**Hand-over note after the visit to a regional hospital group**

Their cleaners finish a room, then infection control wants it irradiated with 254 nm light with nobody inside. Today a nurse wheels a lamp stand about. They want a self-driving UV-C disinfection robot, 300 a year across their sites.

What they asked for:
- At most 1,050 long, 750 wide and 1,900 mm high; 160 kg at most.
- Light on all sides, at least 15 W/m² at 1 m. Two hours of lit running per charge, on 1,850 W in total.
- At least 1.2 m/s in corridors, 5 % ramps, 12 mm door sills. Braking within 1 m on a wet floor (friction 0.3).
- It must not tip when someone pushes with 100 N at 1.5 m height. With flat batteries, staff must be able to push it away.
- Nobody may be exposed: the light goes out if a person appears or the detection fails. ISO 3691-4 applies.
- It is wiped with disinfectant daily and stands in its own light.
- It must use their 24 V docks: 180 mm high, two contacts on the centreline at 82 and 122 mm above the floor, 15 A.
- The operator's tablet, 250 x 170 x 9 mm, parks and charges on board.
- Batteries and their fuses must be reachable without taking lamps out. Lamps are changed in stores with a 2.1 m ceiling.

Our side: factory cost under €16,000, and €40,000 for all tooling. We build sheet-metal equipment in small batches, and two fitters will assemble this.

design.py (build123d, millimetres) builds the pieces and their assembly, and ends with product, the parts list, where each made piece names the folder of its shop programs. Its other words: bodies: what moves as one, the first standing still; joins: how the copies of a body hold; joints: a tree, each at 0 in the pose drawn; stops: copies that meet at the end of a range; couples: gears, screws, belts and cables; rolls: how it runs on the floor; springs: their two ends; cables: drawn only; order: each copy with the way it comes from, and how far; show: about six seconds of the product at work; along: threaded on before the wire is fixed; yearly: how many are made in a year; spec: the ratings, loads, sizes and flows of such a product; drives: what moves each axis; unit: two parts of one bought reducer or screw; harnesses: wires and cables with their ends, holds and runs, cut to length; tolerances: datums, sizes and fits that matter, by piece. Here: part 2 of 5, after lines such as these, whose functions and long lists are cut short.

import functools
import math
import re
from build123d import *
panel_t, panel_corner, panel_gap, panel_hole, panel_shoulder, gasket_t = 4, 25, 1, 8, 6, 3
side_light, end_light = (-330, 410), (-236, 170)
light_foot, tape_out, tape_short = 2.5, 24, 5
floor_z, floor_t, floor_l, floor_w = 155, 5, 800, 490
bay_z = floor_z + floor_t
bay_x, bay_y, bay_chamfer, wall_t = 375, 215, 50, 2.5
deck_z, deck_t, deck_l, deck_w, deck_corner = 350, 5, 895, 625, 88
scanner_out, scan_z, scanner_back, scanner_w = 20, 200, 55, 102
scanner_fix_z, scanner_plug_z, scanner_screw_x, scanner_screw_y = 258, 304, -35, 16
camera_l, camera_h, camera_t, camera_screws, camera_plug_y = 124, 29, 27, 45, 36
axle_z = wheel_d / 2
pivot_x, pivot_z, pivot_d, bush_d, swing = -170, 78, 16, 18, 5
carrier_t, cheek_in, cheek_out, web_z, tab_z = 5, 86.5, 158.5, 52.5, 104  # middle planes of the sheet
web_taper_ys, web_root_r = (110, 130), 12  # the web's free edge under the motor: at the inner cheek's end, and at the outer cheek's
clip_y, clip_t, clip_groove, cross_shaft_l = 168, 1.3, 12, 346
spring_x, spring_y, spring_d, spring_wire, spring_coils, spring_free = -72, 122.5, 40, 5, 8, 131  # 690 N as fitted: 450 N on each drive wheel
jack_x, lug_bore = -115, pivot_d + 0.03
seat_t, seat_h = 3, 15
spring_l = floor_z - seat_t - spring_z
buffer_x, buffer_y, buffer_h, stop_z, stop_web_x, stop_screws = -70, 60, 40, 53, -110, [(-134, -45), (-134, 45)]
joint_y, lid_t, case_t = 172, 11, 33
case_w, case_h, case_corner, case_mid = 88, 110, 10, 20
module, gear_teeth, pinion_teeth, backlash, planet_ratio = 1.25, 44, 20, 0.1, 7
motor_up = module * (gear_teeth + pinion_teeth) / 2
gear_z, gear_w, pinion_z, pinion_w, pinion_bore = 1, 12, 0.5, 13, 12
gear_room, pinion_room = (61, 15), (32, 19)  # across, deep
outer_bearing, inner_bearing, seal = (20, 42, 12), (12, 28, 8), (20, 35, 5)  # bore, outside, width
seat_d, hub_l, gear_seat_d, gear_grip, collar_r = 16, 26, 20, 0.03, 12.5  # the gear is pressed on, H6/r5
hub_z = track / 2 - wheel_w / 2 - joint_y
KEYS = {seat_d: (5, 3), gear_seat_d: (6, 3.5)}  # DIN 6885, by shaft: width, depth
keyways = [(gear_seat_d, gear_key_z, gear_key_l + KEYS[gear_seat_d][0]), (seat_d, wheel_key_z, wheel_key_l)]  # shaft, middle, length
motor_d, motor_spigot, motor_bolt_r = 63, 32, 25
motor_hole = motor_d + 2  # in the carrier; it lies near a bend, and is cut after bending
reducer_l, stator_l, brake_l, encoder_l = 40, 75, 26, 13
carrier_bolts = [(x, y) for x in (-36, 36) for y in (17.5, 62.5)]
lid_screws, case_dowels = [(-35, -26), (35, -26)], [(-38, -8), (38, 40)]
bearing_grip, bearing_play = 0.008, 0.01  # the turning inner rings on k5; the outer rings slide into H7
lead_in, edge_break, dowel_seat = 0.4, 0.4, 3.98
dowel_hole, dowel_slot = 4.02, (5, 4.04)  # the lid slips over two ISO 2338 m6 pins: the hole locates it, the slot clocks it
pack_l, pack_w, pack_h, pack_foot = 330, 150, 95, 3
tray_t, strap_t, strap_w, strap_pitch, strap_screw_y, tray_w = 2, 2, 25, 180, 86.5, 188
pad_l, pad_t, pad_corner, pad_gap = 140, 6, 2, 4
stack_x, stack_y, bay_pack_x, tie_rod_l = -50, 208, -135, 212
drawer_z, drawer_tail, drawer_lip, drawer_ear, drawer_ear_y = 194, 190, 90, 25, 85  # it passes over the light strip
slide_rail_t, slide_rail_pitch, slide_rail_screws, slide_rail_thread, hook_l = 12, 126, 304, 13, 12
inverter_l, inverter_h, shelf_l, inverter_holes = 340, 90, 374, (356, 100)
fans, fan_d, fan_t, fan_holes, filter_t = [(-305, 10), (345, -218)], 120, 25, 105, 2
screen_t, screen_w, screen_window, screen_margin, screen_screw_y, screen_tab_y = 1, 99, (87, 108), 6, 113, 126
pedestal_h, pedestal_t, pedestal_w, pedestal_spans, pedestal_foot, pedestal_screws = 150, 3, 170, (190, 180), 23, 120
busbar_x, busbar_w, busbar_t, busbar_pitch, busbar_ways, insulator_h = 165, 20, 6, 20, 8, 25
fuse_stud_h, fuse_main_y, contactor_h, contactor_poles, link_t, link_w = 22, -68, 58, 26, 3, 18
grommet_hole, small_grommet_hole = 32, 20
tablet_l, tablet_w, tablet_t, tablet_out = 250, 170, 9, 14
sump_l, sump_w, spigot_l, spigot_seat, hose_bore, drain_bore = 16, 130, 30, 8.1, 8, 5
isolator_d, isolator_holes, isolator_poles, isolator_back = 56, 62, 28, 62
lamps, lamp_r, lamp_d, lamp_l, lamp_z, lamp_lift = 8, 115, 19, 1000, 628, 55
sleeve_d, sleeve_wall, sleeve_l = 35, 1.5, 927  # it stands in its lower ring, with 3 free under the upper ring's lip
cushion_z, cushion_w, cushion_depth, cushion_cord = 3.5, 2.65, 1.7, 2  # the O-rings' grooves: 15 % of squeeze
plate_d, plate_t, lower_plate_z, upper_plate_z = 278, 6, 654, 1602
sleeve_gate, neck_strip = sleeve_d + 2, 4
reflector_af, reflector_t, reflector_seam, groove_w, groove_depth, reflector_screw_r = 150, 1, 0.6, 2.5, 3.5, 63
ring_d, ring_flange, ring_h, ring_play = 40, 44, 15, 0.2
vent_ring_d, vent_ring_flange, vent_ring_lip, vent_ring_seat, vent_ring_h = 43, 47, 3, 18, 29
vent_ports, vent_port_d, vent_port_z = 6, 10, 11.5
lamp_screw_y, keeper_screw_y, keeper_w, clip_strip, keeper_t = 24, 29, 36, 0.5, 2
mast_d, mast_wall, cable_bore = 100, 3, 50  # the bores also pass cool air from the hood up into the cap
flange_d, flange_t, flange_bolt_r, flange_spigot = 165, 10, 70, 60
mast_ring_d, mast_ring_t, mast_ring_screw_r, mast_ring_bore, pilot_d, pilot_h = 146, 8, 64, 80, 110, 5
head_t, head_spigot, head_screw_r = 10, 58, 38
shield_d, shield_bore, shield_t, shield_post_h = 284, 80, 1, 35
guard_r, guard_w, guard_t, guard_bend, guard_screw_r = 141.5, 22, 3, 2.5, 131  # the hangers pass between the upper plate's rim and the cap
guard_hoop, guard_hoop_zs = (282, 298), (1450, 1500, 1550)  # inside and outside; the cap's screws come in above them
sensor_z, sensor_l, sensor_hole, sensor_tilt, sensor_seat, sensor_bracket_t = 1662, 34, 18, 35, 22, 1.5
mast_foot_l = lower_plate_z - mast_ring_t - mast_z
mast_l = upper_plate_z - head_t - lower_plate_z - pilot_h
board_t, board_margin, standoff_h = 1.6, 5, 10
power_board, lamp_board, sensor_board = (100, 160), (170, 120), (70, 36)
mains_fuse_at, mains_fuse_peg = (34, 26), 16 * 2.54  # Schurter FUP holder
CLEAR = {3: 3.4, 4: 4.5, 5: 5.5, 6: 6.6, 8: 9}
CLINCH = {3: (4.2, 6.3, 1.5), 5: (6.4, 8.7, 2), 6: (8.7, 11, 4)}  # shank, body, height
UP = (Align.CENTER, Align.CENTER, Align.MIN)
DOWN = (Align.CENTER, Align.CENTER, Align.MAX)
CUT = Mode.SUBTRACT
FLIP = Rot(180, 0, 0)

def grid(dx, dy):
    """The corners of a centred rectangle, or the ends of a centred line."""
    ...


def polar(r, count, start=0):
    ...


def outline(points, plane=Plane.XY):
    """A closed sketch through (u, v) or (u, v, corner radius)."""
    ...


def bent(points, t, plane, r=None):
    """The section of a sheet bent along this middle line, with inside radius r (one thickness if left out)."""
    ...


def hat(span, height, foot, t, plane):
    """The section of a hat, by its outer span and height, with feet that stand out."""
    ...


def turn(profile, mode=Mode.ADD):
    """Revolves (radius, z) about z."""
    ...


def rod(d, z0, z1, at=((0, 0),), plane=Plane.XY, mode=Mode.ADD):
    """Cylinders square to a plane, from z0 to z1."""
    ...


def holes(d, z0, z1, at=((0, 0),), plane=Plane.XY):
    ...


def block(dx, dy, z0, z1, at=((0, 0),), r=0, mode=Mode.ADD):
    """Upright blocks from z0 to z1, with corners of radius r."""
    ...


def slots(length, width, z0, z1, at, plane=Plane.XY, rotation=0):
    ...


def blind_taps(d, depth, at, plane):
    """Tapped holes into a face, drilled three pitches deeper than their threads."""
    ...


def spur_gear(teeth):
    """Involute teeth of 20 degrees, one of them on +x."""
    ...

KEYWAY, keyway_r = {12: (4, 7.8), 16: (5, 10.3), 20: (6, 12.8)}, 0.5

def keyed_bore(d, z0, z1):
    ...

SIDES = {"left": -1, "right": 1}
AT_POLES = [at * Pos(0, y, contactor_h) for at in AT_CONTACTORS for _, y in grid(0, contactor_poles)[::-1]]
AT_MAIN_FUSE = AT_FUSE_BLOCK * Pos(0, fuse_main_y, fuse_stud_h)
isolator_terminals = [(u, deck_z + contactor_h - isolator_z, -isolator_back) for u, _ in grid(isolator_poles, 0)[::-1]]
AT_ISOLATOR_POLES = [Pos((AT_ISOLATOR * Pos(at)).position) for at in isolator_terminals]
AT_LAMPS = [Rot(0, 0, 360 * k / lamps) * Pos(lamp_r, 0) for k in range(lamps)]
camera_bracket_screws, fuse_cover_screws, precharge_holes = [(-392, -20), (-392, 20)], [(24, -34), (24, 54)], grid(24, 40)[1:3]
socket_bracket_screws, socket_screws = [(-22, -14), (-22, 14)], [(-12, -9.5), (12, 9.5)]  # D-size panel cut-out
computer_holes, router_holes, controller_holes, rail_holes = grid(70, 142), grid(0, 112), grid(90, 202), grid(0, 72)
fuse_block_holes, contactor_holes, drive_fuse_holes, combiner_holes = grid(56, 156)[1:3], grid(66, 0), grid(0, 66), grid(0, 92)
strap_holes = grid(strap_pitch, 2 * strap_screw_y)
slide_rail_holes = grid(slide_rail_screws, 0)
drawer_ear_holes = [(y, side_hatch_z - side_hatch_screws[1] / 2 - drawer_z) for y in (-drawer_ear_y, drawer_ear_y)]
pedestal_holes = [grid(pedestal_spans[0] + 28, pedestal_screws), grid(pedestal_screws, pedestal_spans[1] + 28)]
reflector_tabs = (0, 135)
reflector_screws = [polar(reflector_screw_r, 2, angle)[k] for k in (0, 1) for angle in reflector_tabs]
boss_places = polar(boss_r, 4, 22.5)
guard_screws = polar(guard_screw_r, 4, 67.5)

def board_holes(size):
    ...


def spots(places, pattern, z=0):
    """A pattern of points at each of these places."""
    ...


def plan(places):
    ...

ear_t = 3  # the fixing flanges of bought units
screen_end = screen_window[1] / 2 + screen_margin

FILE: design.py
# ---------------------------------------------------------------- suspension


def make_right_carrier():
    """A channel that pivots on the cross shaft: the gear case bolts to its outer cheek, the spring stands on its web, and its tab runs between the buffers.

    The web runs on under the motor, and backs the outer cheek as far as its last bolts.
    """
    nose, tail, end, low, high, top = pivot_x - 20, -48, case_w / 2 + 2, web_z - carrier_t, pivot_z + 15, axle_z + motor_up + 40
    with BuildPart() as carrier:
        extrude(bent([(45, tab_z), (cheek_in, tab_z), (cheek_in, web_z), (cheek_out, web_z), (cheek_out, top)], carrier_t, Plane.YZ, r=1.5 * carrier_t), -nose, both=True)
        side = [(nose, low), (end, low), (end, top, 10), (-end, top, 30), (pivot_x, high), (nose, high, 14)]
        extrude(outline(side, Plane.XZ), 200, both=True, mode=Mode.INTERSECT)
        block(140, 100, high, top, [(buffer_x - 90, cheek_in)], mode=CUT)
        extrude(outline([(tail, 0), (end, 0), (end, web_taper_ys[1]), (tail, web_taper_ys[0], web_root_r)]), top, dir=(0, 0, 1), mode=CUT)
        holes(bush_d, -200, 0, [(pivot_x, pivot_z)], Plane.XZ)
        holes(motor_hole, -200, 0, [(0, axle_z + motor_up)], Plane.XZ)
        holes(CLEAR[6], -200, 0, [(x, axle_z + y) for x, y in carrier_bolts], Plane.XZ)
        holes(5, low, web_z + carrier_t, [(spring_x, spring_y)])
        slots(24, 7, low, web_z + carrier_t, [(jack_x + 8.5, spring_y)])  # for the M6 jacking stud
    return carrier.part


def make_left_carrier():
    with BuildPart() as carrier:
        add(make_right_carrier())
        mirror(about=Plane.XZ, mode=Mode.REPLACE)
    return carrier.part


def make_cross_shaft():
    with BuildPart() as shaft:
        rod(pivot_d, -cross_shaft_l / 2, cross_shaft_l / 2)
        chamfer(shaft.edges().filter_by(GeomType.CIRCLE), 1)
        for side in SIDES.values():  # DIN 6799 grooves
            near, far = side * clip_y, side * (clip_y + clip_t + 0.05)
            turn([(clip_groove / 2, near), (pivot_d, near), (pivot_d, far), (clip_groove / 2, far)], CUT)
    return shaft.part


seat_profile = [(spring_d / 2 + 1, 0), (spring_d / 2 + 1, seat_t), (14.5, seat_t), (14.5, 6), (13, seat_h)]


def make_spring_seat():
    with BuildPart() as seat:
        turn([(CLEAR[5] / 2, 0), *seat_profile, (CLEAR[5] / 2, seat_h)])
    return seat.part


def make_spring():
    with BuildPart() as spring:
        rod(spring_d, 0, spring_l)
        holes(spring_d - 2 * spring_wire, 0, spring_l)
    return spring.part


def make_stop_bracket():
    """Hangs under the floor plate and carries the two lower buffers."""
    upper, lower = -floor_t / 2, stop_z - floor_t / 2 - floor_z
    with BuildPart() as bracket:
        extrude(bent([(stop_screws[0][0] - 13, upper), (stop_web_x, upper), (stop_web_x, lower), (buffer_x + 16, lower)], floor_t, Plane.XZ), buffer_y + 14, both=True)
        holes(CLEAR[8], -floor_t, 0, stop_screws)
        holes(6, lower - floor_t, lower + floor_t, [(buffer_x, side * buffer_y) for side in SIDES.values()])
    return bracket.part


# ---------------------------------------------------------------- wheel drive

bearing_z = gear_room[1]
case_thread, dowel_depth = 14, 7
dowel_line = Vector(case_dowels[1]) - Vector(case_dowels[0])
dowel_slot_angle = math.degrees(math.atan2(dowel_line.Y, dowel_line.X))  # the slot points at the hole
motor_bolts = [(x, motor_up + y) for x, y in polar(motor_bolt_r, 4, 45)]


def mouth(d, z, at=(0, 0), way=1):
    """The lead-in chamfer of a bore that opens along way."""
    with Locations(Pos(*at, z) * (FLIP if way > 0 else Rot())):
        Cone(d / 2 + lead_in, d / 2, lead_in, align=UP, mode=CUT)


def make_gear_case():
    with BuildPart() as case:
        block(case_w, case_h, 0, case_t, [(0, case_mid)], r=case_corner)
        chamfer(case.edges().filter_by(Plane.XY), edge_break)
        holes(gear_room[0], 0, gear_room[1])
        holes(pinion_room[0], 0, pinion_room[1], [(0, motor_up)])
        holes(outer_bearing[1] + bearing_play, bearing_z, bearing_z + outer_bearing[2])
        holes(seal[1], 0, case_t)
        mouth(outer_bearing[1], bearing_z, way=-1)
        mouth(seal[1], case_t)
        blind_taps(6, case_thread, [(x, -y) for x, y in carrier_bolts], Plane(FLIP))
        blind_taps(5, case_thread, [(x, -y) for x, y in lid_screws], Plane(FLIP))
        holes(dowel_seat, 0, dowel_depth, case_dowels)
        holes(3.8, 0, dowel_depth + 2, case_dowels)
    return case.part


lid_relief = (22, 9)  # across, deep: it clears the inner ring


def make_gear_lid():
    with BuildPart() as lid:
        block(case_w, case_h, -lid_t, 0, [(0, case_mid)], r=case_corner)
        chamfer(lid.edges().filter_by(Plane.XY), edge_break)
        holes(dowel_hole, -lid_t, 0, case_dowels[:1])
        slots(*dowel_slot, -lid_t, 0, case_dowels[1:], rotation=dowel_slot_angle)
        chamfer(lid.faces().sort_by(Axis.Z)[-1].inner_wires().edges(), lead_in)
        holes(inner_bearing[1] + bearing_play, -inner_bearing[2], 0)
        holes(lid_relief[0], -lid_relief[1], 0)
        mouth(inner_bearing[1], 0)
        holes(motor_spigot, -lid_t, 0, [(0, motor_up)])
        mouth(motor_spigot, -lid_t, (0, motor_up), way=-1)
        holes(CLEAR[5], -lid_t, 0, motor_bolts + lid_screws)
        holes(10, -lid_t / 2, 0, motor_bolts)
        holes(CLEAR[6], -lid_t, 0, carrier_bolts)
    return lid.part


shaft_end, shaft_thread = hub_z + hub_l - 0.5, 16
tail_r, neck_r = ((bearing[0] + bearing_grip) / 2 for bearing in (inner_bearing, outer_bearing))
gear_seat_r = (gear_seat_d + gear_grip) / 2
shaft_profile = [
    (tail_r - 0.5, -inner_bearing[2]), (tail_r, 0.5 - inner_bearing[2]), (tail_r, gear_z),
    (gear_seat_r - 0.3, gear_z), (gear_seat_r, gear_z + 0.6), (gear_seat_r, gear_z + gear_w),
    (collar_r, gear_z + gear_w), (collar_r, bearing_z),
    (neck_r, bearing_z), (neck_r, hub_z - 1), (neck_r - 0.4, hub_z),
    (seat_d / 2, hub_z), (seat_d / 2, shaft_end - 0.5), (seat_d / 2 - 0.5, shaft_end),
]
ground_seats = [  # radius, from, to, and the ISO 286 band about the diameter as drawn
    (tail_r, -inner_bearing[2], gear_z, (-0.007, 0.001)),  # 12 k5, for the 6001
    (gear_seat_r, gear_z, gear_z + gear_w, (-0.002, 0.007)),  # 20 r5, for the gear
    (neck_r, bearing_z, hub_z, (-0.006, 0.003)),  # 20 k5, for the 6004 and the seal's lip
]


def make_wheel_shaft():
    with BuildPart() as shaft:
        turn([(0, shaft_profile[0][1]), *shaft_profile, (0, shaft_end)])
        blind_taps(6, shaft_thread, [(0, 0)], Plane.XY.offset(shaft_end))
        for d, middle, length in keyways:
            slots(length, KEYS[d][0], d / 2 - KEYS[d][1], collar_r, [(0, middle)], Plane.YZ, rotation=90)
    return shaft.part


def make_wheel_gear():
    with BuildPart() as gear:
        extrude(spur_gear(gear_teeth), gear_w, dir=(0, 0, 1))
        keyed_bore(gear_seat_d, 0, gear_w)
    return gear.part


def make_pinion():
    with BuildPart() as pinion:
        extrude(spur_gear(pinion_teeth), pinion_w, dir=(0, 0, 1))
        keyed_bore(pinion_bore, 0, pinion_w)
    return pinion.part


# ---------------------------------------------------------------- lamp module


def make_battery_tray():
    end = pack_l / 2 + 0.5 + tray_t / 2
    with BuildPart() as tray:
        extrude(bent([(-end, 20), (-end, tray_t / 2), (end, tray_t / 2), (end, 20)], tray_t, Plane.XZ), tray_w / 2, both=True)
        block(20, 76, 0, 20, grid(pack_l + 10, tray_w), mode=CUT)
        holes(CLEAR[5], 0, tray_t, strap_holes)
    return tray.part


def make_pack_drawer():
    """The bay's pack is strapped to it on the bench. Its notched tail slides under the rails' hooks, and its two ears are screwed to the hatch."""
    end, ear, middle, notch = pack_l / 2 + 0.5 + tray_t / 2, bay_y - tray_t / 2, tray_t / 2, slide_rail_t / 2 + 0.3
    root = hook_l + 1 - drawer_tail
    with BuildPart() as drawer:
        extrude(bent([(-drawer_tail, middle), (ear, middle), (ear, drawer_ear)], tray_t, Plane.XZ), tray_w / 2, both=True)
        block(80, drawer_lip + 6, 0, drawer_ear, grid(2 * end + 68, 0), mode=CUT)
        extrude(bent([(-end, 20), (-end, middle), (end, middle), (end, 20)], tray_t, Plane.XZ), drawer_lip / 2, both=True)
        for _, y in grid(0, slide_rail_pitch):
            edge = [(-drawer_tail, notch + 4), (root - 5, notch), (root, notch)]
            extrude(outline([(x, y + aside) for x, aside in edge] + [(x, y - aside) for x, aside in edge[::-1]]), tray_t, both=True, mode=CUT)
        holes(CLINCH[5][0], 0, tray_t, strap_holes)
        holes(CLINCH[5][0], bay_y - tray_t, bay_y, drawer_ear_holes, Plane.YZ)
    return drawer.part


def make_drawer_rail():
    top, post, nose = drawer_z - bay_z, hook_l - drawer_tail, bay_y - 10
    gap = top + tray_t + 0.3
    hook = [(post, top), (post, gap), (post + 5, gap), (post + 10, gap + 3), (post + 10, gap + 10, 2), (-drawer_tail, gap + 10, 2)]
    arch = [(-138, 0), (-134, 4), (134, 4), (138, 0)]  # over the suspension's screws
    with BuildPart() as rail:
        extrude(outline([(-drawer_tail, 0), *arch, (nose, 0), (nose, top - 5), (nose - 12, top), *hook], Plane.XZ), slide_rail_t / 2, both=True)
        blind_taps(5, slide_rail_thread, slide_rail_holes, Plane(FLIP))
    return rail.part


def make_pack_pad():
    with BuildPart() as pad:
        block(strap_w, pad_l, 0, pad_t, r=pad_corner)
    return pad.part


def hold_down(height):
    """The section that goes over packs of this height and their pad."""
    span = pack_w + 1 + 2 * strap_t
    return hat(span, height + pad_gap + strap_t, (tray_w - span) / 2, strap_t, Plane.YZ)


def make_battery_strap():
    with BuildPart() as strap:
        extrude(hold_down(pack_h), strap_w / 2, both=True)
        holes(CLEAR[5], 0, strap_t, grid(0, 2 * strap_screw_y))
    return strap.part


def make_inverter_shelf():
    with BuildPart() as shelf:
        extrude(hold_down(pack_h), shelf_l / 2, both=True)
        holes(CLEAR[5], 0, strap_t, strap_holes)
        holes(CLINCH[5][0], pack_h, pack_h + 10, grid(*inverter_holes))
        slots(90, 40, -pack_w, pack_w, [(x, pack_h / 2) for x in (-115, 0, 115)], Plane.XZ)
    return shelf.part


stack_h = 2 * pack_h - pack_foot


def make_battery_clamp():
    """A channel across the two stacked packs, drawn down by two tie rods."""
    side = strap_w / 2 + 4
    with BuildPart() as clamp:
        extrude(bent([(-side, 14), (-side, strap_t / 2), (side, strap_t / 2), (side, 14)], strap_t, Plane.XZ), tray_w / 2, both=True)
        holes(CLEAR[5], 0, strap_t, grid(0, 2 * strap_screw_y))
    return clamp.part


flange_bolts, flange_earth = polar(flange_bolt_r, 6, 15), polar(flange_bolt_r, 1, 225)


def pedestal(index, plane, across):
    """One of two crossed hats that carry the mast."""
    with BuildPart() as stool:
        extrude(hat(pedestal_spans[index], pedestal_h - index * pedestal_t, pedestal_foot, pedestal_t, plane), pedestal_w / 2, both=True)
        holes(flange_spigot, 0, pedestal_h)
        holes(CLEAR[8], 0, pedestal_h, flange_bolts)
        holes(CLEAR[6], 0, pedestal_t, pedestal_holes[index])
        slots(90, 60, -pedestal_w, pedestal_w, [(0, 72)], across, rotation=90)
    return stool.part


def make_outer_pedestal():
    return pedestal(0, Plane.XZ, Plane.YZ)


def make_inner_pedestal():
    return pedestal(1, Plane.YZ, Plane.XZ)


busbar_terminals = [(0, (k - (busbar_ways - 1) / 2) * busbar_pitch) for k in range(busbar_ways)]
busbar_feet = grid(0, (busbar_ways + 1.5) * busbar_pitch)


def make_busbar():
    with BuildPart() as bar:
        block(busbar_w, (busbar_ways + 2.5) * busbar_pitch, 0, busbar_t, r=3)
        holes(6, 0, busbar_t, busbar_terminals)
        holes(CLEAR[6], 0, busbar_t, busbar_feet)
    return bar.part


def span(a, b):
    """From one terminal to another, in plan."""
    return Vector(*tuple(b.position - a.position)[:2])


def toward(a, b):
    """The place of a link that starts on a and runs along its x to b."""
    return Plane(a.position, x_dir=span(a, b), z_dir=(0, 0, 1)).location


FEED_LINK, ISOLATOR_LINK, CONTACTOR_LINK = (AT_MAIN_FUSE, AT_ISOLATOR_POLES[0]), (AT_ISOLATOR_POLES[1], AT_POLES[0]), AT_POLES[1:3]


def flat_link(ends):
    reach = span(*ends).length
    with BuildPart() as link:
        block(reach + link_w, link_w, 0, link_t, [(reach / 2, 0)], r=3)
        holes(CLEAR[6], 0, link_t, [(0, 0), (reach, 0)])
    return link.part


def make_contactor_link():
    return flat_link(CONTACTOR_LINK)


def make_isolator_link():
    return flat_link(ISOLATOR_LINK)


def make_feed_link():
    """From the main fuse's terminal, at its origin, up to the isolator; it is insulated between its two ends."""
    reach, rise = span(*FEED_LINK).length, contactor_h - fuse_stud_h
    with BuildPart() as link:
        extrude(bent([(-link_w / 2, link_t / 2), (22, link_t / 2), (22, rise + link_t / 2), (reach + link_w / 2, rise + link_t / 2)], link_t, Plane.XZ), link_w / 2, both=True)
        holes(CLEAR[6], 0, contactor_h, [(0, 0), (reach, 0)])
    return link.part


# ---------------------------------------------------------------- tower

plug_r = mast_d / 2 - mast_wall - 0.2  # spigots in the raw tube
flange_profile = [
    (flange_spigot / 2 - 0.7, -5), (flange_spigot / 2 - 0.2, -4.5), (flange_spigot / 2 - 0.2, 0), (flange_d / 2, 0),
    (flange_d / 2, flange_t), (plug_r, flange_t), (plug_r, flange_t + 3.5), (plug_r - 0.5, flange_t + 4),
]
head_profile = [
    (plug_r - 0.5, -4), (plug_r, -3.5), (plug_r, 0), (mast_d / 2, 0),
    (mast_d / 2, head_t), (head_spigot / 2 - 0.05, head_t), (head_spigot / 2 - 0.05, head_t + 4.5), (head_spigot / 2 - 0.55, head_t + 5),
]
head_screws, ring_screws = polar(head_screw_r, 4, 45), polar(mast_ring_screw_r, 4, 22.5)
head_dowel, ring_dowel = polar(head_screw_r, 1, 90), polar(mast_ring_screw_r, 1, 67.5)
mast_ring_profile = [
    *head_profile[:3], (mast_ring_d / 2, 0), (mast_ring_d / 2, mast_ring_t),
    *((r, mast_ring_t + z) for r, z in ((pilot_d / 2 - 0.2, 0), (pilot_d / 2 - 0.2, pilot_h - 0.5), (pilot_d / 2 - 0.7, pilot_h))),
    *((r, mast_ring_t + pilot_h - z) for r, z in head_profile[2::-1]),
]


def mast_tube(length):
    with BuildPart() as tube:
        rod(mast_d, 0, length)
        holes(mast_d - 2 * mast_wall, 0, length)
    return tube.part


def make_mast():
    """Between the shoulders of ring and head, it sets the distance of the lamp plates."""
    return mast_tube(mast_l)


def make_mast_foot():
    return mast_tube(mast_foot_l)


def make_mast_flange():
    with BuildPart() as flange:
        turn([(cable_bore / 2, flange_profile[0][1]), *flange_profile, (cable_bore / 2, flange_profile[-1][1])])
        holes(CLEAR[8], 0, flange_t, flange_bolts)
        holes(5, 0, flange_t, flange_earth)
    return flange.part


def make_mast_head():
    with BuildPart() as head:
        turn([(cable_bore / 2, head_profile[0][1]), *head_profile, (cable_bore / 2, head_profile[-1][1])])
        holes(6, -4, head_t, head_screws)
        holes(dowel_seat, -4, head_t, head_dowel)
    return head.part


def make_mast_ring():
    with BuildPart() as ring:
        turn([(mast_ring_bore / 2, mast_ring_profile[0][1]), *mast_ring_profile, (mast_ring_bore / 2, mast_ring_profile[-1][1])])
        holes(5, 0, mast_ring_t, ring_screws)
        holes(dowel_seat, 0, mast_ring_t, ring_dowel)
    return ring.part


groove_corners = polar((reflector_af - reflector_t) / 2 / math.cos(math.pi / lamps), lamps, 180 / lamps)


def make_lower_lamp_plate():
    """The floor of the collar's well: a foam strip seals its rim, an O-ring each sleeve ring, and threadlocker its screws."""
    with BuildPart() as plate:
        rod(plate_d, 0, plate_t)
        holes(ring_d, 0, plate_t, plan(AT_LAMPS))
        for at in plan(AT_LAMPS):
            mouth(ring_d, plate_t, at)
        holes(pilot_d, 0, plate_t)  # it passes over the mast's weld beads
        holes(CLEAR[5], 0, plate_t, ring_screws)
        holes(4.1, 0, plate_t, ring_dowel)
        holes(3, 0, plate_t, plan(spots(AT_LAMPS, grid(0, 2 * lamp_screw_y))))
        with BuildSketch(Plane.XY.offset(plate_t)):  # the reflector stands in this groove, free to grow
            offset(outline(groove_corners), groove_w / 2)
            offset(outline(groove_corners), -groove_w / 2, mode=CUT)
        extrude(amount=-groove_depth, mode=CUT)
    return plate.part


def upper_disc():
    with BuildPart() as plate:
        rod(plate_d, 0, plate_t)
        holes(vent_ring_d, 0, plate_t, plan(AT_LAMPS))
        holes(head_spigot, 0, plate_t)
        holes(CLEAR[6], 0, plate_t, head_screws)
        holes(4.1, 0, plate_t, head_dowel)
        holes(CLEAR[5], 0, plate_t, boss_places)
        holes(5, 0, plate_t, guard_screws)
        holes(CLEAR[3], 0, plate_t, reflector_screws)
        holes(3, 0, plate_t, plan(spots(AT_LAMPS, grid(0, 2 * keeper_screw_y))))
    return plate.part


def make_upper_lamp_plate():
    """Each seat is open to the rim: with its ring taken off, a lamp and its sleeve are lifted and come out sideways."""
    with BuildPart() as plate:
        add(upper_disc())
        block(vent_ring_d, sleeve_gate, 0, plate_t, spots(AT_LAMPS, [(vent_ring_d / 2, 0)]), mode=CUT)
        holes(vent_ring_flange, plate_t - vent_ring_lip, plate_t, plan(AT_LAMPS))
    return plate.part


reflector_l = upper_plate_z - lower_plate_z - plate_t + groove_depth - 1.5


def make_reflector():
    """Four of the eight mirror faces, hung from the upper plate at z = 0 by two tabs."""
    corners = [Vector(groove_corners[k]) for k in range(-1, lamps // 2)]
    corners[0] += (corners[1] - corners[0]).normalized() * reflector_seam
    corners[-1] += (corners[-2] - corners[-1]).normalized() * reflector_seam
    face, below = (reflector_af - reflector_t) / 2, 3
    with BuildPart() as reflector:
        extrude(bent([(c.X, c.Y) for c in corners], reflector_t, Plane.XY.offset(-below)), reflector_l - below, dir=(0, 0, -1))
        for angle in reflector_tabs:
            tab = [(face, -below), (face, -reflector_t / 2), (reflector_screw_r - 7, -reflector_t / 2)]
            extrude(bent(tab, reflector_t, Plane(Rot(0, 0, angle) * Plane.XZ.location)), 9, both=True)
        holes(CLINCH[3][0], -reflector_t, 0, reflector_screws[:2])
    return reflector.part


sleeve_bore, cushion_d = sleeve_d - 2 * sleeve_wall, sleeve_d + 2 * cushion_depth
ring_seal_z, ring_seal_d, vent_cushion_z = 1.5, ring_d - 2 * cushion_depth, vent_ring_h - cushion_z - cushion_w


def sleeve_seat(top, lip):
    """The inside of a ring, from its mouth to the lip that stops the sleeve."""
    return [(sleeve_d / 2 + 1, top), (sleeve_d / 2 + 0.3, top - 1), (sleeve_d / 2 + 0.3, lip), (sleeve_bore / 2, lip)]


ring_profile = [((ring_d - ring_play) / 2 - 0.3, 0), ((ring_d - ring_play) / 2, 0.3), ((ring_d - ring_play) / 2, plate_t), (ring_flange / 2, plate_t), (ring_flange / 2, ring_h)]
ring_inside = [*sleeve_seat(ring_h, plate_t), (sleeve_bore / 2, 0)]
vent_ring_profile = [
    ((vent_ring_flange - ring_play) / 2, 0), ((vent_ring_flange - ring_play) / 2, vent_ring_lip),
    *(((vent_ring_d - ring_play) / 2 - less, z) for less, z in ((0, vent_ring_lip), (0, vent_ring_h - 0.3), (0.3, vent_ring_h))),
]
vent_ring_inside = [*sleeve_seat(vent_ring_h, vent_ring_seat), (sleeve_bore / 2, plate_t), (lamp_d / 2, 2), (lamp_d / 2, 0)]  # the cone centres the lamp's end


def make_sleeve_ring():
    """Carries a sleeve, and lets the hood's air into its full bore."""
    with BuildPart() as ring:
        turn(ring_profile + ring_inside)
        holes(cushion_d, plate_t + cushion_z, plate_t + cushion_z + cushion_w)
        turn([(r / 2, ring_seal_z + up) for r, up in ((ring_seal_d, 0), (ring_d, 0), (ring_d, cushion_w), (ring_seal_d, cushion_w))], CUT)
    return ring.part


vent_port_planes = [Plane(Pos(0, 0, vent_port_z) * Rot(0, 0, 360 * (k + 0.5) / vent_ports) * Plane.YZ.location) for k in range(vent_ports)]


def make_vent_ring():
    """Shuts a sleeve off from the cap: the sleeve's warm air leaves by its ports, below the upper plate."""
    with BuildPart() as ring:
        turn(vent_ring_profile + vent_ring_inside)
        holes(cushion_d, vent_cushion_z, vent_cushion_z + cushion_w)
        for plane in vent_port_planes:
            holes(vent_port_d, 0, vent_ring_d / 2, plane=plane)
    return ring.part


def make_ring_keeper():
    """Holds a vent ring down, under two screws."""
    with BuildPart() as keeper:
        block(keeper_w, 2 * keeper_screw_y + 12, 0, keeper_t, r=15)
        holes(lamp_d + 4, 0, keeper_t)
        holes(CLEAR[3], 0, keeper_t, grid(0, 2 * keeper_screw_y))
    return keeper.part


def make_lamp_clip():
    """It stands on the keeper, and its arm presses the lamp into its socket."""
    foot, arm = clip_strip / 2, lamp_z + lamp_l - upper_plate_z - plate_t - keeper_t + clip_strip / 2
    with BuildPart() as clip:
        extrude(bent([(keeper_screw_y + 6, foot), (18, foot), (18, arm), (-6, arm)], clip_strip, Plane.YZ, r=4 * clip_strip), 5, both=True)
        holes(CLEAR[3], 0, clip_strip, [(0, keeper_screw_y)])
    return clip.part


def make_push_guard():
    """Lies on the upper lamp plate, at z = 0. Its hoops take a hand's push at 1.5 m, and keep it off the glass."""
    inner, outer = (d / 2 for d in guard_hoop)
    seat, face = upper_plate_z + plate_t, guard_r + guard_t / 2
    hanger = [(guard_screw_r - 8, guard_t / 2), (face, guard_t / 2), (face, guard_hoop_zs[0] - seat - guard_t)]
    with BuildPart() as guard:
        for z in guard_hoop_zs:
            low, high = z - seat - guard_t / 2, z - seat + guard_t / 2
            turn([(inner, low), (outer, low), (outer, high), (inner, high)])
        for k in range(4):
            extrude(bent(hanger, guard_t, Plane(Rot(0, 0, 67.5 + 90 * k) * Plane.XZ.location), r=guard_bend), guard_w / 2, both=True)
        holes(CLEAR[5], 0, guard_t, guard_screws)
    return guard.part


def board(size):
    with BuildPart() as bare:
        block(*size, 0, board_t)
        holes(3.2, 0, board_t, board_holes(size))
    return bare.part


def make_power_board():
    return board(power_board)


def make_lamp_board():
    with BuildPart() as bare:
        add(board(lamp_board))
        holes(2.6, 0, board_t, [(mains_fuse_at[0] + mains_fuse_peg, mains_fuse_at[1])])
    return bare.part


def make_sensor_board():
    return board(sensor_board)


# ---------------------------------------------------------------- standard parts

SCREW_HEADS = {  # across, high, key
    "ISO4762": {3: (5.5, 3, 2.5), 4: (7, 4, 3), 5: (8.5, 5, 4), 6: (10, 6, 5), 8: (13, 8, 6)},
    "ISO7380": {3: (5.7, 1.65, 2), 4: (7.6, 2.2, 2.5), 5: (9.5, 2.75, 3), 8: (14, 4.4, 5)},
    "ISO4017": {8: (13, 5.3, 0)},
}
LOCK_RINGS = {5: (7.5, 6.2), 8: (12.2, 9.2)}  # across, top
NUTS = {5: (8, 4.7), 6: (10, 5.2), 8: (13, 6.8)}  # across flats, high
WASHERS = {4: (4.3, 9, 0.8), 5: (5.3, 10, 1)}  # bore, outside, thickness
CONICAL, TOOTHED = {5: (5.3, 11, 1.2), 6: (6.4, 14, 1.5)}, (5.3, 10, 0.6)  # DIN 6796 and DIN 6798 A, as pressed flat


def hexagon(across, z0, z1, at=((0, 0),), mode=Mode.ADD):
    with BuildSketch(Plane.XY.offset(z0)) as sketch:
        with Locations(*at):
            RegularPolygon(across / 2, 6, major_radius=False)
    extrude(sketch.sketch, z1 - z0, mode=mode)


@functools.cache
def nut(d, across, height):
    with BuildPart() as part:
        hexagon(across, 0, height)
        holes(d, 0, height)
    return part.part


@functools.cache
def ring(bore, outside, width):
    with BuildPart() as part:
        rod(outside, 0, width)
        holes(bore, 0, width)
    return part.part


@functools.cache
def standard(piece):
    """A piece of STANDARD, to the sizes of its name."""
    kind, size = STANDARD[piece].split()
    d, length = [*map(int, re.findall(r"\d+", size)), 0][:2]
    with BuildPart() as part:
        if kind in SCREW_HEADS:
            across, high, key = SCREW_HEADS[kind][d]
            rod(d, -length, 0)
            if kind == "ISO4017":
                hexagon(across, 0, high)
            else:
                dome = kind == "ISO7380"
                turn([(0, 0), (across / 2, 0), (across / 2, high * (0.3 if dome else 0.9)), (across * (0.24 if dome else 0.45), high), (0, high)])
                hexagon(key, high * 0.45, high, mode=CUT)
        elif kind in ("ISO4032", "ISO7040"):
            add(nut(d, *NUTS[d]))
            if kind == "ISO7040":
                add(ring(d, *LOCK_RINGS[d]))
        elif kind == "ISO7089":
            add(ring(*WASHERS[d]))
        elif kind == "CLINCH":
            shank, body, high = CLINCH[d]
            turn([(d / 2, -0.9), (shank / 2, -0.9), (shank / 2, 0), (body / 2, 0), (body / 2, high), (d / 2, high)])
        elif kind == "ROD":
            rod(d, -length, 0)
        elif kind == "ISO2338":
            rod(d, 0, length)
            chamfer(part.edges().filter_by(GeomType.CIRCLE), 0.4)
        elif kind == "DIN6799":
            add(ring(d, 23, clip_t))
            block(12, 10.3, 0, clip_t, [(6, 0)], mode=CUT)
    return part.part


# Screws into metal threads go in with medium threadlocker, but for those next to ASA and acrylic, and those on terminals, which have conical spring washers; it has no join here
STANDARD = {
    "Floor stud": "ISO7380 M8x20", "Floor nut": "ISO7040 M8", "Seat screw": "ISO4762 M5x20", "Shaft clip": "DIN6799 12",
    "Case dowel": "ISO2338 4x14", "Motor screw": "ISO4762 M5x12", "Pinion screw": "ISO7380 M5x10", "Lid screw": "ISO4762 M5x20",
    "Carrier bolt": "ISO4762 M6x25", "Wheel screw": "ISO4762 M6x16",
    "Scanner screw": "ISO7380 M5x10", "Bracket screw": "ISO7380 M5x10", "Camera screw": "ISO4762 M3x8", "Unit screw": "ISO4762 M4x8",
    "Board screw": "ISO4762 M3x6", "Strap screw": "ISO4762 M5x12", "Ledge screw": "ISO7380 M4x12", "Deck screw": "ISO4762 M8x20",
    "Dock screw": "ISO4762 M5x16", "Contact nut": "ISO4032 M6", "Socket screw": "ISO4762 M3x6", "Fan screw": "ISO4762 M4x35",
    "Tie rod": f"ROD M5x{tie_rod_l}", "Tie rod nut": "ISO7040 M5", "Clinch nut": "CLINCH M5", "Inverter screw": "ISO7380 M5x8",
    "Terminal screw": "ISO4762 M6x12", "Insulator screw": "ISO4762 M6x12", "Earth screw": "ISO4762 M5x10", "Pedestal screw": "ISO4762 M6x12",
    "Pedestal nut": "CLINCH M6", "Deck nut": "CLINCH M5", "Wall nut": "CLINCH M5", "Wall screw": "ISO7380 M5x8", "Ledge washer": "ISO7089 M4", "Hood washer": "ISO7089 M5",
    "Mast bolt": "ISO4017 M8x30", "Mast nut": "ISO7040 M8", "Plate dowel": "ISO2338 4x14", "Lower plate screw": "ISO4762 M5x16",
    "Upper plate screw": "ISO4762 M6x20", "Lampholder screw": "ISO4762 M3x10", "Collar screw": "ISO4762 M3x10", "Hood screw": "ISO4762 M5x12",
    "Reflector nut": "CLINCH M3", "Reflector screw": "ISO4762 M3x10", "Clip screw": "ISO4762 M3x8", "Cap screw": "ISO4762 M5x16",
    "Isolator screw": "ISO4762 M4x8", "Cover screw": "ISO4762 M4x25", "Pocket screw": "ISO7380 M5x25", "Pocket nut": "ISO7040 M5", "Precharge screw": "ISO4762 M6x14",
    "Drawer screw": "ISO7380 M5x6", "Drawer nut": "CLINCH M5", "Rail screw": "ISO4762 M5x16", "Frame nut": "CLINCH M5", "Guard screw": "ISO7380 M5x8",
}


@functools.cache
def standoff(d):
    with BuildPart() as part:
        hexagon({3: 5.5, 4: 7}[d], -standoff_h, 0)
        rod(d, -standoff_h - 5, -standoff_h)
        holes(d, -8, 0)
    return part.part


def make_shield_post():
    with BuildPart() as post:
        hexagon(8, 0, shield_post_h)
        rod(5, shield_post_h, shield_post_h + 10)
        holes(5, 0, 12)
    return post.part


def make_panel_screw():
    with BuildPart() as screw:  # DIN 923
        rod(11, 0, 2.7)
        rod(7, -panel_shoulder, 0)
        rod(5, -panel_shoulder - 7, 0)
        block(11, 1.2, 1.4, 2.7, mode=CUT)
    return screw.part


def make_thumb_screw():
    with BuildPart() as screw:  # DIN 464
        rod(16, 6, 9.5)
        rod(8, 0, 6)
        rod(4, -8, 0)
    return screw.part


nipple_h = 22

def hose_tail(start, end):
    rod(hose_bore, start, end)
    rod(hose_bore + 0.8, end - 4, end - 2)
    holes(drain_bore, start, end)


def make_drain_spigot():
    with BuildPart() as spigot:
        hose_tail(0, spigot_l)
    return spigot.part


def make_hose_bush():
    r = small_grommet_hole / 2
    with BuildPart() as bush:
        turn([(r - 3, -deck_t), (r + 0.15, -deck_t), (r + 0.15, 0), (r + 3, 0), (r + 3, 2), (r - 3, 2)])
    return bush.part


def make_drain_nipple():
    """The pocket's drain ends under the floor plate, behind the motors."""
    with BuildPart() as nipple:
        hexagon(12, 0, 5)
        hose_tail(-8, nipple_h)
    return nipple.part


def make_neck_seal():
    return ring(plate_d, plate_d + 2 * neck_strip, plate_t)


def make_bonding_spacer():
    with BuildPart() as spacer:
        rod(18, -standoff_h, 1 - standoff_h)
        rod(6, -standoff_h, 0)
        holes(3, -8, 0)
    return spacer.part


def parallel_key(d, length, square=False):
    width, depth = KEYS[d]
    with BuildPart() as key:
        with BuildSketch(Plane.YZ.offset(d / 2 - depth)):
            Rectangle(width, length) if square else SlotOverall(length, width, rotation=90)
        extrude(amount=width)
        chamfer(key.edges().group_by(Axis.X)[-1], 0.3)
    return key.part


def grommet(hole, panel):
    r = hole / 2
    with BuildPart() as part:
        turn([(r - 3, -2), (r + 3, -2), (r + 3, 0), (r, 0), (r, panel), (r + 3, panel), (r + 3, panel + 2), (r - 3, panel + 2)])
    return part.part


def make_pivot_bush():
    with BuildPart() as bush:
        rod(bush_d, -5, 0)
        rod(24, 0, 1)
        holes(pivot_d + 0.08, -5, 1)  # E10, for a bright bar of h9
    return bush.part


def make_buffer():
    with BuildPart() as buffer:
        turn([(0, -5), (3, -5), (3, 0), (12.5, 0), (12.5, buffer_h - 4), (5, buffer_h), (0, buffer_h)])
    return buffer.part


def make_insulator():
    with BuildPart() as insulator:
        hexagon(22, 0, insulator_h)
        holes(6, 0, 9)
        holes(6, insulator_h - 9, insulator_h)
    return insulator.part


tie_h = 5


def make_tie_mount():
    with BuildPart() as mount:
        block(19, 19, 0, 1.5)
        block(9, 9, 1.5, tie_h)
        block(5, 9, 1.5, 3.5, mode=CUT)
    return mount.part


# ---------------------------------------------------------------- bought units

PLUGS = {  # along the row of pins, and across it
    "XT90": (21, 10), "XT60": (15.5, 8.2), "MR60": (19, 8), "RJ45": (13.5, 13), "USB-A": (16, 8), "USB-C": (12, 6.5), "M12 8": (15, 15),
    "Micro-Fit 2x1": (3.9, 6.9), "Micro-Fit 2x2": (6.9, 6.9), "Micro-Fit 2x4": (12.9, 6.9), "Micro-Fit 2x5": (15.9, 6.9), "Mini-Fit 2x1": (5.4, 9.6), "Mini-Fit 2x4": (18, 9.6),
    "JST XH 2": (7.3, 5.7), "JST XH 4": (12.3, 5.7), "JST PH 2": (5.8, 4.5), "SMA": (8, 8),
    "pluggable 5.08 3": (15.3, 15), "pluggable 3.81 2": (8.4, 11), "pluggable 3.81 8": (31.3, 11), "pluggable 3.81 10": (38.9, 11),
}
EAST, WEST, NORTH, SOUTH, ABOVE, BELOW = (1, 0, 0), (-1, 0, 0), (0, 1, 0), (0, -1, 0), (0, 0, 1), (0, 0, -1)

# Where each unit takes its wires, in its own coordinates: by, at, out, row.
PORTS = {
    "Battery pack": {"out": ("XT90", (pack_l / 2 + 3, 0, 55), EAST, NORTH)},
    "Inverter": {
        "plus": ("ring M8", (inverter_l / 2 + 16, -25, 40), EAST, ABOVE), "minus": ("ring M8", (inverter_l / 2 + 16, 25, 40), EAST, ABOVE),
        "earth": ("ring M5", (inverter_l / 2 + 16, -66, 20), EAST, ABOVE), "mains": ("pluggable 5.08 3", (-inverter_l / 2 - 3, 10, 55), WEST, NORTH),
        "enable": ("pluggable 3.81 2", (-inverter_l / 2 - 3, -50, 20), WEST, NORTH),
    },
    "Ballast": {"mains": ("pluggable 5.08 3", (-90, 0, 113), ABOVE, EAST), "lamps": ("Mini-Fit 2x4", (70, 0, 113), ABOVE, NORTH)},
    "Motor controller": {
        "supply": ("XT60", (35, -25, 48), ABOVE, NORTH), "can": ("JST XH 4", (40, 60, 48), ABOVE, NORTH), "safety": ("Micro-Fit 2x5", (42, -80, 48), ABOVE, NORTH),
        **{f"{name} {what}": (by, (-20, side * y, 48), ABOVE, NORTH) for name, side in SIDES.items() for what, by, y in (("motor", "MR60", 72), ("brake", "Micro-Fit 2x2", 38), ("encoder", "Micro-Fit 2x4", 14))},
    },
    "Motor stator": {"lead": ("lead", (0, motor_d / 2, -reducer_l - 49), NORTH, ABOVE)},
    "Motor brake": {"lead": ("lead", (0, motor_d / 2 - 2, -reducer_l - stator_l - 10), NORTH, ABOVE)},
    "Motor encoder": {"lead": ("lead", (0, motor_d / 2 - 6, -reducer_l - stator_l - brake_l - 6), NORTH, ABOVE)},
    "Computer": {"supply": ("Micro-Fit 2x4", (20, -40, 43), ABOVE, NORTH), "lan": ("RJ45", (20, 40, 43), ABOVE, NORTH), "usb": ("USB-A", (-10, 10, 43), ABOVE, EAST)},
    "Router": {"supply": ("Micro-Fit 2x1", (15, 30, 33), ABOVE, NORTH), "lan": ("RJ45", (20, -10, 33), ABOVE, NORTH), "aerial": ("SMA", (-20, 35, 33), ABOVE, NORTH)},
    "Antenna": {"feed": ("SMA", (0, 0, -17), BELOW, NORTH)},
    "Depth camera": {"usb": ("USB-C", (camera_plug_y, camera_h / 2, 9), NORTH, EAST)},
    "Scanner body": {"system": ("M12 8", (-scanner_back - 3, 0, scanner_plug_z - scan_z), WEST, NORTH)},
    "Safety controller": {
        "board": ("pluggable 3.81 10", (-22, 30, 93), ABOVE, EAST), "drives": ("pluggable 3.81 10", (-22, 0, 93), ABOVE, EAST), "lamps": ("pluggable 3.81 8", (-22, -30, 93), ABOVE, EAST),
        "field": ("pluggable 3.81 8", (26, 0, 93), ABOVE, EAST), "contactors": ("pluggable 3.81 8", (26, -30, 93), ABOVE, EAST),
    },
    "Isolator": {"second pole": ("Mini-Fit 2x1", (8, 17, -43), BELOW, EAST)},
    "Precharge resistor": {"in": ("lead", (0, 25, 8), NORTH, EAST), "out": ("lead", (0, -25, 8), SOUTH, EAST)},
    "Precharge fuse": {"lead": ("lead", (-54, 0, 0), BELOW, NORTH)},
    "Sounder": {"plug": ("JST XH 2", (0, 0, -38), BELOW, NORTH)},
    "Fuse block": {f"way {k + 1}": ("ring M5", (-22, 22 * k - 45, fuse_stud_h), WEST, ABOVE) for k in range(6)},
    "Drive fuse": {"in": ("ring M6", (0, -15, fuse_stud_h), EAST, ABOVE), "out": ("ring M6", (0, 15, fuse_stud_h), NORTH, ABOVE)},
    "Contactor": {"coil": ("Micro-Fit 2x2", (28, 0, 30), EAST, ABOVE)},
    "Charge combiner": {"dock": ("XT60", (-15, 25, 33), ABOVE, NORTH), "cable": ("XT60", (15, -20, 33), ABOVE, EAST), "out": ("XT60", (-15, -15, 33), ABOVE, NORTH)},
    "Charging socket": {"power": ("spade 4.8", (4, 0, -22), BELOW, NORTH), "pilot": ("spade 2.8", (-6, 0, -22), BELOW, NORTH)},
    "Fan": {"plug": ("JST XH 2", (30, -fan_d / 2 - 3, 15), SOUTH, EAST)},
    "Lampholder": {"lead": ("lead", (0, 0, -28), BELOW, NORTH)},
    "Motion sensor": {"lead": ("lead", (0, 0, -sensor_l), BELOW, NORTH)},
    "Tablet charger": {"plug": ("JST PH 2", (0, 33, 4), NORTH, EAST)},
    "Stop switch": {"plug": ("JST XH 4", (0, 0, -38), BELOW, NORTH)},
    "Button body": {"plug": ("JST PH 2", (0, 0, -33), BELOW, NORTH)},
    "Power switch": {"plug": ("lead", (0, 0, -24), BELOW, EAST)},
    "Side LED tape": {"lead": ("lead", (side_light[1] - tape_short, -tape_out, 1.5), EAST, NORTH)},
    "End LED tape": {"lead": ("lead", (end_light[0] + tape_short, -tape_out, 1.5), WEST, NORTH)},
}


def sockets(piece):
    """The shroud of a socket at each of the unit's plugs."""
    for by, at, out, row in PORTS[piece].values():
        if by in PLUGS:
            wide, thick = PLUGS[by]
            with Locations(Plane(at, x_dir=row, z_dir=out)):
                Box(wide + 3, thick + 3, 3, align=DOWN)
                Box(wide + 0.4, thick + 0.4, 2.5, align=DOWN, mode=CUT)


def studs(piece, doubled=None):
    """A stud with its captive nut and spring washer at each of the unit's ring terminals; the one that is doubled takes two rings."""
    for key, (by, (x, y, z), _, _) in PORTS[piece].items():
        if by.startswith("ring"):
            d, seat = int(by[-1]), z + lug_t * (2 if key == doubled else 1)
            rod(d, z, z + 2 * d, [(x, y)])
            hexagon(NUTS[d][0], seat, seat + NUTS[d][1], [(x, y)])


lug_t = 1.2


def cased_unit(piece, size, flange, screws, d=4, fins=0):
    """A case on a flange, with its sockets, and with cooling grooves along its two long sides."""
    with BuildPart() as unit:
        block(*flange, 0, ear_t, r=3)
        block(*size[:2], 0, size[2], r=4)
        holes(CLEAR[d], 0, ear_t, screws)
        for k in range(fins):
            z = size[2] * (k + 1) / (fins + 1)
            if size[0] > size[1]:
                block(size[0] - 16, 6, z - 2, z + 2, grid(0, size[1]), mode=CUT)
            else:
                block(6, size[1] - 16, z - 2, z + 2, grid(size[0], 0), mode=CUT)
        sockets(piece)
    return unit.part


def make_battery_pack():
    feet = grid(pack_l - 60, pack_w - 50)
    with BuildPart() as pack:
        block(pack_l, pack_w, pack_foot, pack_h, r=8)
        rod(24, 0, pack_foot, feet)
        holes(24.4, pack_h - pack_foot - 0.2, pack_h, feet)  # the feet of a second pack nest here
        sockets("Battery pack")
    return pack.part


def make_inverter():
    with BuildPart() as inverter:
        add(cased_unit("Inverter", (inverter_l, pack_w, inverter_h), (shelf_l - 2, pack_w), grid(*inverter_holes), 5, fins=6))
        for _, (x, y, z), _, _ in list(PORTS["Inverter"].values())[:3]:
            block(34, 18, z - 12, z, [(x - 7, y)])
        studs("Inverter")
    return inverter.part


fuse_cover_z, fuse_cover_h = fuse_stud_h - 4, 18


def make_fuse_block():
    ways = [at[:2] for _, at, _, _ in PORTS["Fuse block"].values()]
    with BuildPart() as holder:
        block(70, 170, 0, ear_t, r=4)
        block(62, 132, 0, fuse_cover_z, [(0, 8)], r=3)
        rod(14, 0, fuse_stud_h, ways)
        block(28, 12, 0, fuse_stud_h + 4, [(4, y) for _, y in ways])
        block(22, 24, 0, fuse_stud_h, [(0, fuse_main_y)])
        holes(6, fuse_stud_h - 10, fuse_stud_h, [(0, fuse_main_y)])
        holes(CLEAR[4], 0, ear_t, fuse_block_holes)
        holes(4, fuse_cover_z - 9, fuse_cover_z, fuse_cover_screws)
        studs("Fuse block")
    return holder.part


def make_fuse_cover():
    with BuildPart() as cover:
        block(70, 130, fuse_cover_h - 2, fuse_cover_h, [(-4, 11)], r=3)
        block(36, 34, fuse_cover_h - 2, fuse_cover_h, [(-4, fuse_main_y + 3)], r=3)
        block(2, 124, 0, fuse_cover_h, [(30, 11)])
        rod(10, 0, fuse_cover_h, fuse_cover_screws)
        holes(CLEAR[4], 0, fuse_cover_h, fuse_cover_screws)
    return cover.part


def make_isolator():
    """Its flange lies on z = 0, and its knob in a cup that ends behind the hood's window."""
    with BuildPart() as switch:
        block(76, 76, 0, ear_t, r=6)
        rod(68, 0, 39)
        holes(64, 14, 39)
        rod(isolator_d, -40, 0)
        holes(10.1, 0, 14)
        holes(16.4, 2.8, 6.2)
        holes(CLEAR[4], 0, ear_t, grid(isolator_holes, isolator_holes))
        for x, y, z in isolator_terminals:
            block(link_w, 12, z - 9, 0, [(x, y - 6)])
            holes(6, -y, 10 - y, [(x, z)], Plane.XZ)
        sockets("Isolator")
    return switch.part


def make_isolator_knob():
    with BuildPart() as knob:
        rod(10, 0.1, 18)
        rod(16, 3, 6)
        rod(44, 14.2, 18)
        block(12, 44, 18, 38, r=5)
    return knob.part


def make_precharge_resistor():
    with BuildPart() as resistor:
        block(32, 50, 0, ear_t, r=2)
        block(15, 50, 0, 16)
        holes(CLEAR[4], 0, ear_t, precharge_holes)
    return resistor.part


def make_precharge_fuse():
    """Its tab is bolted to the contactor's pole, so that no wire lies ahead of the fuse."""
    with BuildPart() as holder:
        block(22, 12, 0, lug_t, [(-5, 0)], r=3)
        block(48, 13, 0, 12, [(-36, 0)], r=2)
        holes(CLEAR[6], 0, lug_t)
    return holder.part


def make_sounder():
    with BuildPart() as sounder:
        turn([(0, -35), (11, -35), (11, 0), (15, 0), (14, 10), (0, 10)])
        holes(2.5, 6, 10, polar(7, 6) + [(0, 0)])
        sockets("Sounder")
    return sounder.part


def make_antenna():
    with BuildPart() as antenna:
        turn([(0, -14), (8, -14), (8, 0), (14, 0), (14, 12), (7, 20), (5, 200, 3), (0, 200)])
        sockets("Antenna")
    return antenna.part


def make_drive_fuse():
    with BuildPart() as holder:
        block(24, 78, 0, ear_t, r=4)
        block(24, 48, 0, fuse_stud_h, r=3)
        studs("Drive fuse", "in")
        holes(CLEAR[4], 0, ear_t, drive_fuse_holes)
    return holder.part


def make_contactor():
    with BuildPart() as contactor:
        block(78, 24, 0, ear_t, r=8)
        rod(52, 0, contactor_h - 4)
        rod(16, 0, contactor_h, grid(0, contactor_poles))
        holes(6, contactor_h - 10, contactor_h, grid(0, contactor_poles))
        holes(CLEAR[4], 0, ear_t, contactor_holes)
        sockets("Contactor")
    return contactor.part


def make_din_rail():
    with BuildPart() as rail:  # EN 60715 top-hat rail, 35 x 7.5
        block(27, 90, 0, 7.5)
        block(35, 90, 6.5, 7.5)
        block(25, 90, 1, 7.5, mode=CUT)
        holes(CLEAR[4], 0, 1, rail_holes)
    return rail.part


def make_safety_controller():
    with BuildPart() as controller:
        block(100, 90, 4, 90, r=2)
        block(35.2, 90, 6.4, 7.5, mode=CUT)
        block(34, 90, 4, 7.5, mode=CUT)
        sockets("Safety controller")
    return controller.part


def make_fan():
    with BuildPart() as frame:
        block(fan_d, fan_d, 0, fan_t, r=6)
        holes(fan_d - 4, 0, fan_t)
        block(fan_d, 5, fan_t - 3, fan_t)
        block(5, fan_d, fan_t - 3, fan_t)
        rod(42, fan_t - 3, fan_t)
        rod(8, 4, fan_t)
        holes(CLEAR[4], 0, fan_t, grid(fan_holes, fan_holes))
        sockets("Fan")
    return frame.part


guard_wire = 1.6


def make_fan_guard():
    with BuildPart() as guard:
        for r in range(54, 10, -8):
            add(ring(2 * r - guard_wire, 2 * r + guard_wire, guard_wire))
        block(fan_holes * math.sqrt(2), guard_wire, 0, guard_wire, [Rot(0, 0, 45), Rot(0, 0, -45)])
        rod(9, 0, guard_wire, grid(fan_holes, fan_holes))
        holes(CLEAR[4], 0, guard_wire, grid(fan_holes, fan_holes))
    return guard.part


def make_fan_filter():
    with BuildPart() as screen:
        block(fan_d + 4, fan_d + 4, -5, filter_t, r=8)
        block(fan_d + 0.4, fan_d + 0.4, -5, 0, r=6, mode=CUT)
        holes(fan_d - 6, 0, filter_t)
        block(fan_d, 2, 0, filter_t, [Rot(0, 0, 45 * k) for k in range(4)])
        holes(7.5, 0, filter_t, grid(fan_holes, fan_holes))
    return screen.part


def make_screen_mesh():
    with BuildPart() as mesh:
        block(screen_w - 3, 2 * screen_end - 2, 0, 0.5, r=20)
        block(*screen_window, 0, 0.5, r=25, mode=CUT)
        block(screen_window[0] + 2, 1, 0, 0.5, [(0, 18 * k) for k in range(-2, 3)])
        block(1, screen_window[1] + 2, 0, 0.5, [(18 * k, 0) for k in range(-1, 2)])
    return mesh.part


def make_fan_rotor():
    with BuildPart() as rotor:
        rod(42, 2, fan_t - 3.5)
        with Locations([Rot(0, 0, 360 * k / 7) * Pos(36, 0, 12) * Rot(35, 0, 0) for k in range(7)]):
            Box(39, 22, 1.5)
        holes(8.1, 3.8, fan_t)
    return rotor.part


def make_scanner_body():
    """It hangs upside down; the origin is where its optical axis meets the scan plane."""
    with BuildPart() as body:
        rod(scanner_w, 24, 116)
        block(scanner_back, scanner_w, 24, 116, [(-scanner_back / 2, 0)])
        for side in SIDES.values():
            holes(5, side * scanner_w / 2, side * (scanner_w / 2 - 9), scanner_threads, Plane.XZ)
        sockets("Scanner body")
    return body.part


scanner_threads = [(scanner_screw_x, scanner_fix_z - scan_z + z) for z in (-12, 12)]


def make_scanner_optics():
    with BuildPart() as optics:
        turn([(0, -36), (47, -36, 3), (47, -24), (44, -22), (34, 18), (44, 20), (44, 24), (0, 24)])
    return optics.part


def make_depth_camera():
    with BuildPart() as camera:
        with BuildSketch():
            SlotOverall(camera_l, camera_h)
        extrude(amount=camera_t)
        holes(9, camera_t - 1, camera_t, grid(95, 0) + grid(70, 0))  # the stereo pair; colour lens and projector
        holes(3, 0, 5, grid(camera_screws, 0))
        sockets("Depth camera")
    return camera.part


def make_charging_socket():
    with BuildPart() as socket:
        block(31, 26, 0, 2, r=3)
        rod(23.6, -22, 0)
        turn([(6, -14), (10, -14), (10, 2), (6, 2)], CUT)
        holes(CLEAR[3], 0, 2, socket_screws)
    return socket.part


def switch_body(piece, thread, bezel, cap, length):
    with BuildPart() as body:
        turn([(0, -length), (thread / 2, -length), (thread / 2, 0), (bezel[0] / 2, 0), (bezel[0] / 2 - 1, bezel[1]), (0, bezel[1])])
        holes(cap + 0.2, -10, bezel[1])
        sockets(piece)
    return body.part


def button_cap(d, top):
    with BuildPart() as cap:
        turn([(0, button_travel - 10), (d / 2, button_travel - 10), (d / 2, top, 1), (0, top)])
    return cap.part


button_travel = 3


def make_stop_mushroom():
    with BuildPart() as mushroom:
        add(button_cap(16, 20))
        turn([(0, 15), (20, 15), (20, 26, 7), (0, 28)])
    return mushroom.part


def led_tape(span):
    with BuildPart() as tape:
        block(span[1] - span[0] - 2 * tape_short, 10, 0, 3, [(sum(span) / 2, -tape_out)])
    return tape.part


def make_tablet():
    with BuildPart() as slate:
        block(tablet_l, tablet_w, 0, tablet_t, [(tablet_l / 2, 0)], r=10)
        fillet(slate.edges().group_by(Axis.Z)[0], 3)
    return slate.part


def make_tablet_charger():
    with BuildPart() as pad:
        block(60, 60, 0, 8, r=8)
        sockets("Tablet charger")
    return pad.part


lamp_pins, lamp_base = grid(6.4, 7.9), 30  # G10q
holder_z = lower_plate_z - standoff_h  # the sleeve's air enters between holder and plate


def make_lampholder():
    floor = lamp_z - holder_z
    with BuildPart() as holder:
        block(26, 2 * lamp_screw_y + 10, -4, 0, r=5)
        rod(26, -28, 0)
        turn([(0, floor), (lamp_d / 2 + 0.3, floor), (lamp_d / 2 + 0.3, -2), (lamp_d / 2 + 1.5, 0), (0, 0)], CUT)
        for pin in lamp_pins:
            mouth(2.4, floor, pin)
        holes(2.4, floor - 8, floor, lamp_pins)
        holes(CLEAR[3], -4, 0, grid(0, 2 * lamp_screw_y))
    return holder.part


def make_lamp():
    with BuildPart() as lamp:
        rod(lamp_d, lamp_base, lamp_l - lamp_base)
        rod(lamp_d - 0.6, 0, lamp_l)
        rod(2.35, -7, 0, lamp_pins)
    return lamp.part


def o_ring(inner, outer):
    """It is squeezed between these two diameters."""
    with BuildPart() as part:
        Torus((inner + outer) / 4, cushion_cord / 2)
    return part.part


def make_motion_sensor():
    with BuildPart() as sensor:
        turn([(0, -sensor_l), (6, -sensor_l), (6, 1.5), (5, 4, 2), (0, 4)])
    return sensor.part


motor_bolt_holes = polar(motor_bolt_r, 4, 45)


def make_reducer():
    with BuildPart() as case:
        rod(motor_d, -reducer_l, 0)
        rod(motor_spigot - 0.04, 0, 3)
        holes(15.1, -reducer_l, 3)
        holes(41, -reducer_l + 4, -12)
        holes(5, -9, 0, motor_bolt_holes)
    return case.part


def make_reducer_output():
    """Planet carrier and keyed shaft; z = 0 is the gear case's joint face."""
    with BuildPart() as output:
        rod(40, -lid_t - 30, -lid_t - 12.2)
        rod(15, -lid_t - 30, pinion_z)
        rod(pinion_bore - 0.02, 0, pinion_z + pinion_w - 0.5)
        block(7.5, KEYWAY[pinion_bore][0] - 0.02, 2, 12, [(3.75, 0)], r=0.3)
        holes(5, pinion_z + pinion_w - 11, pinion_z + pinion_w)
        holes(8.4, -lid_t - 30, -lid_t - 18)
    return output.part
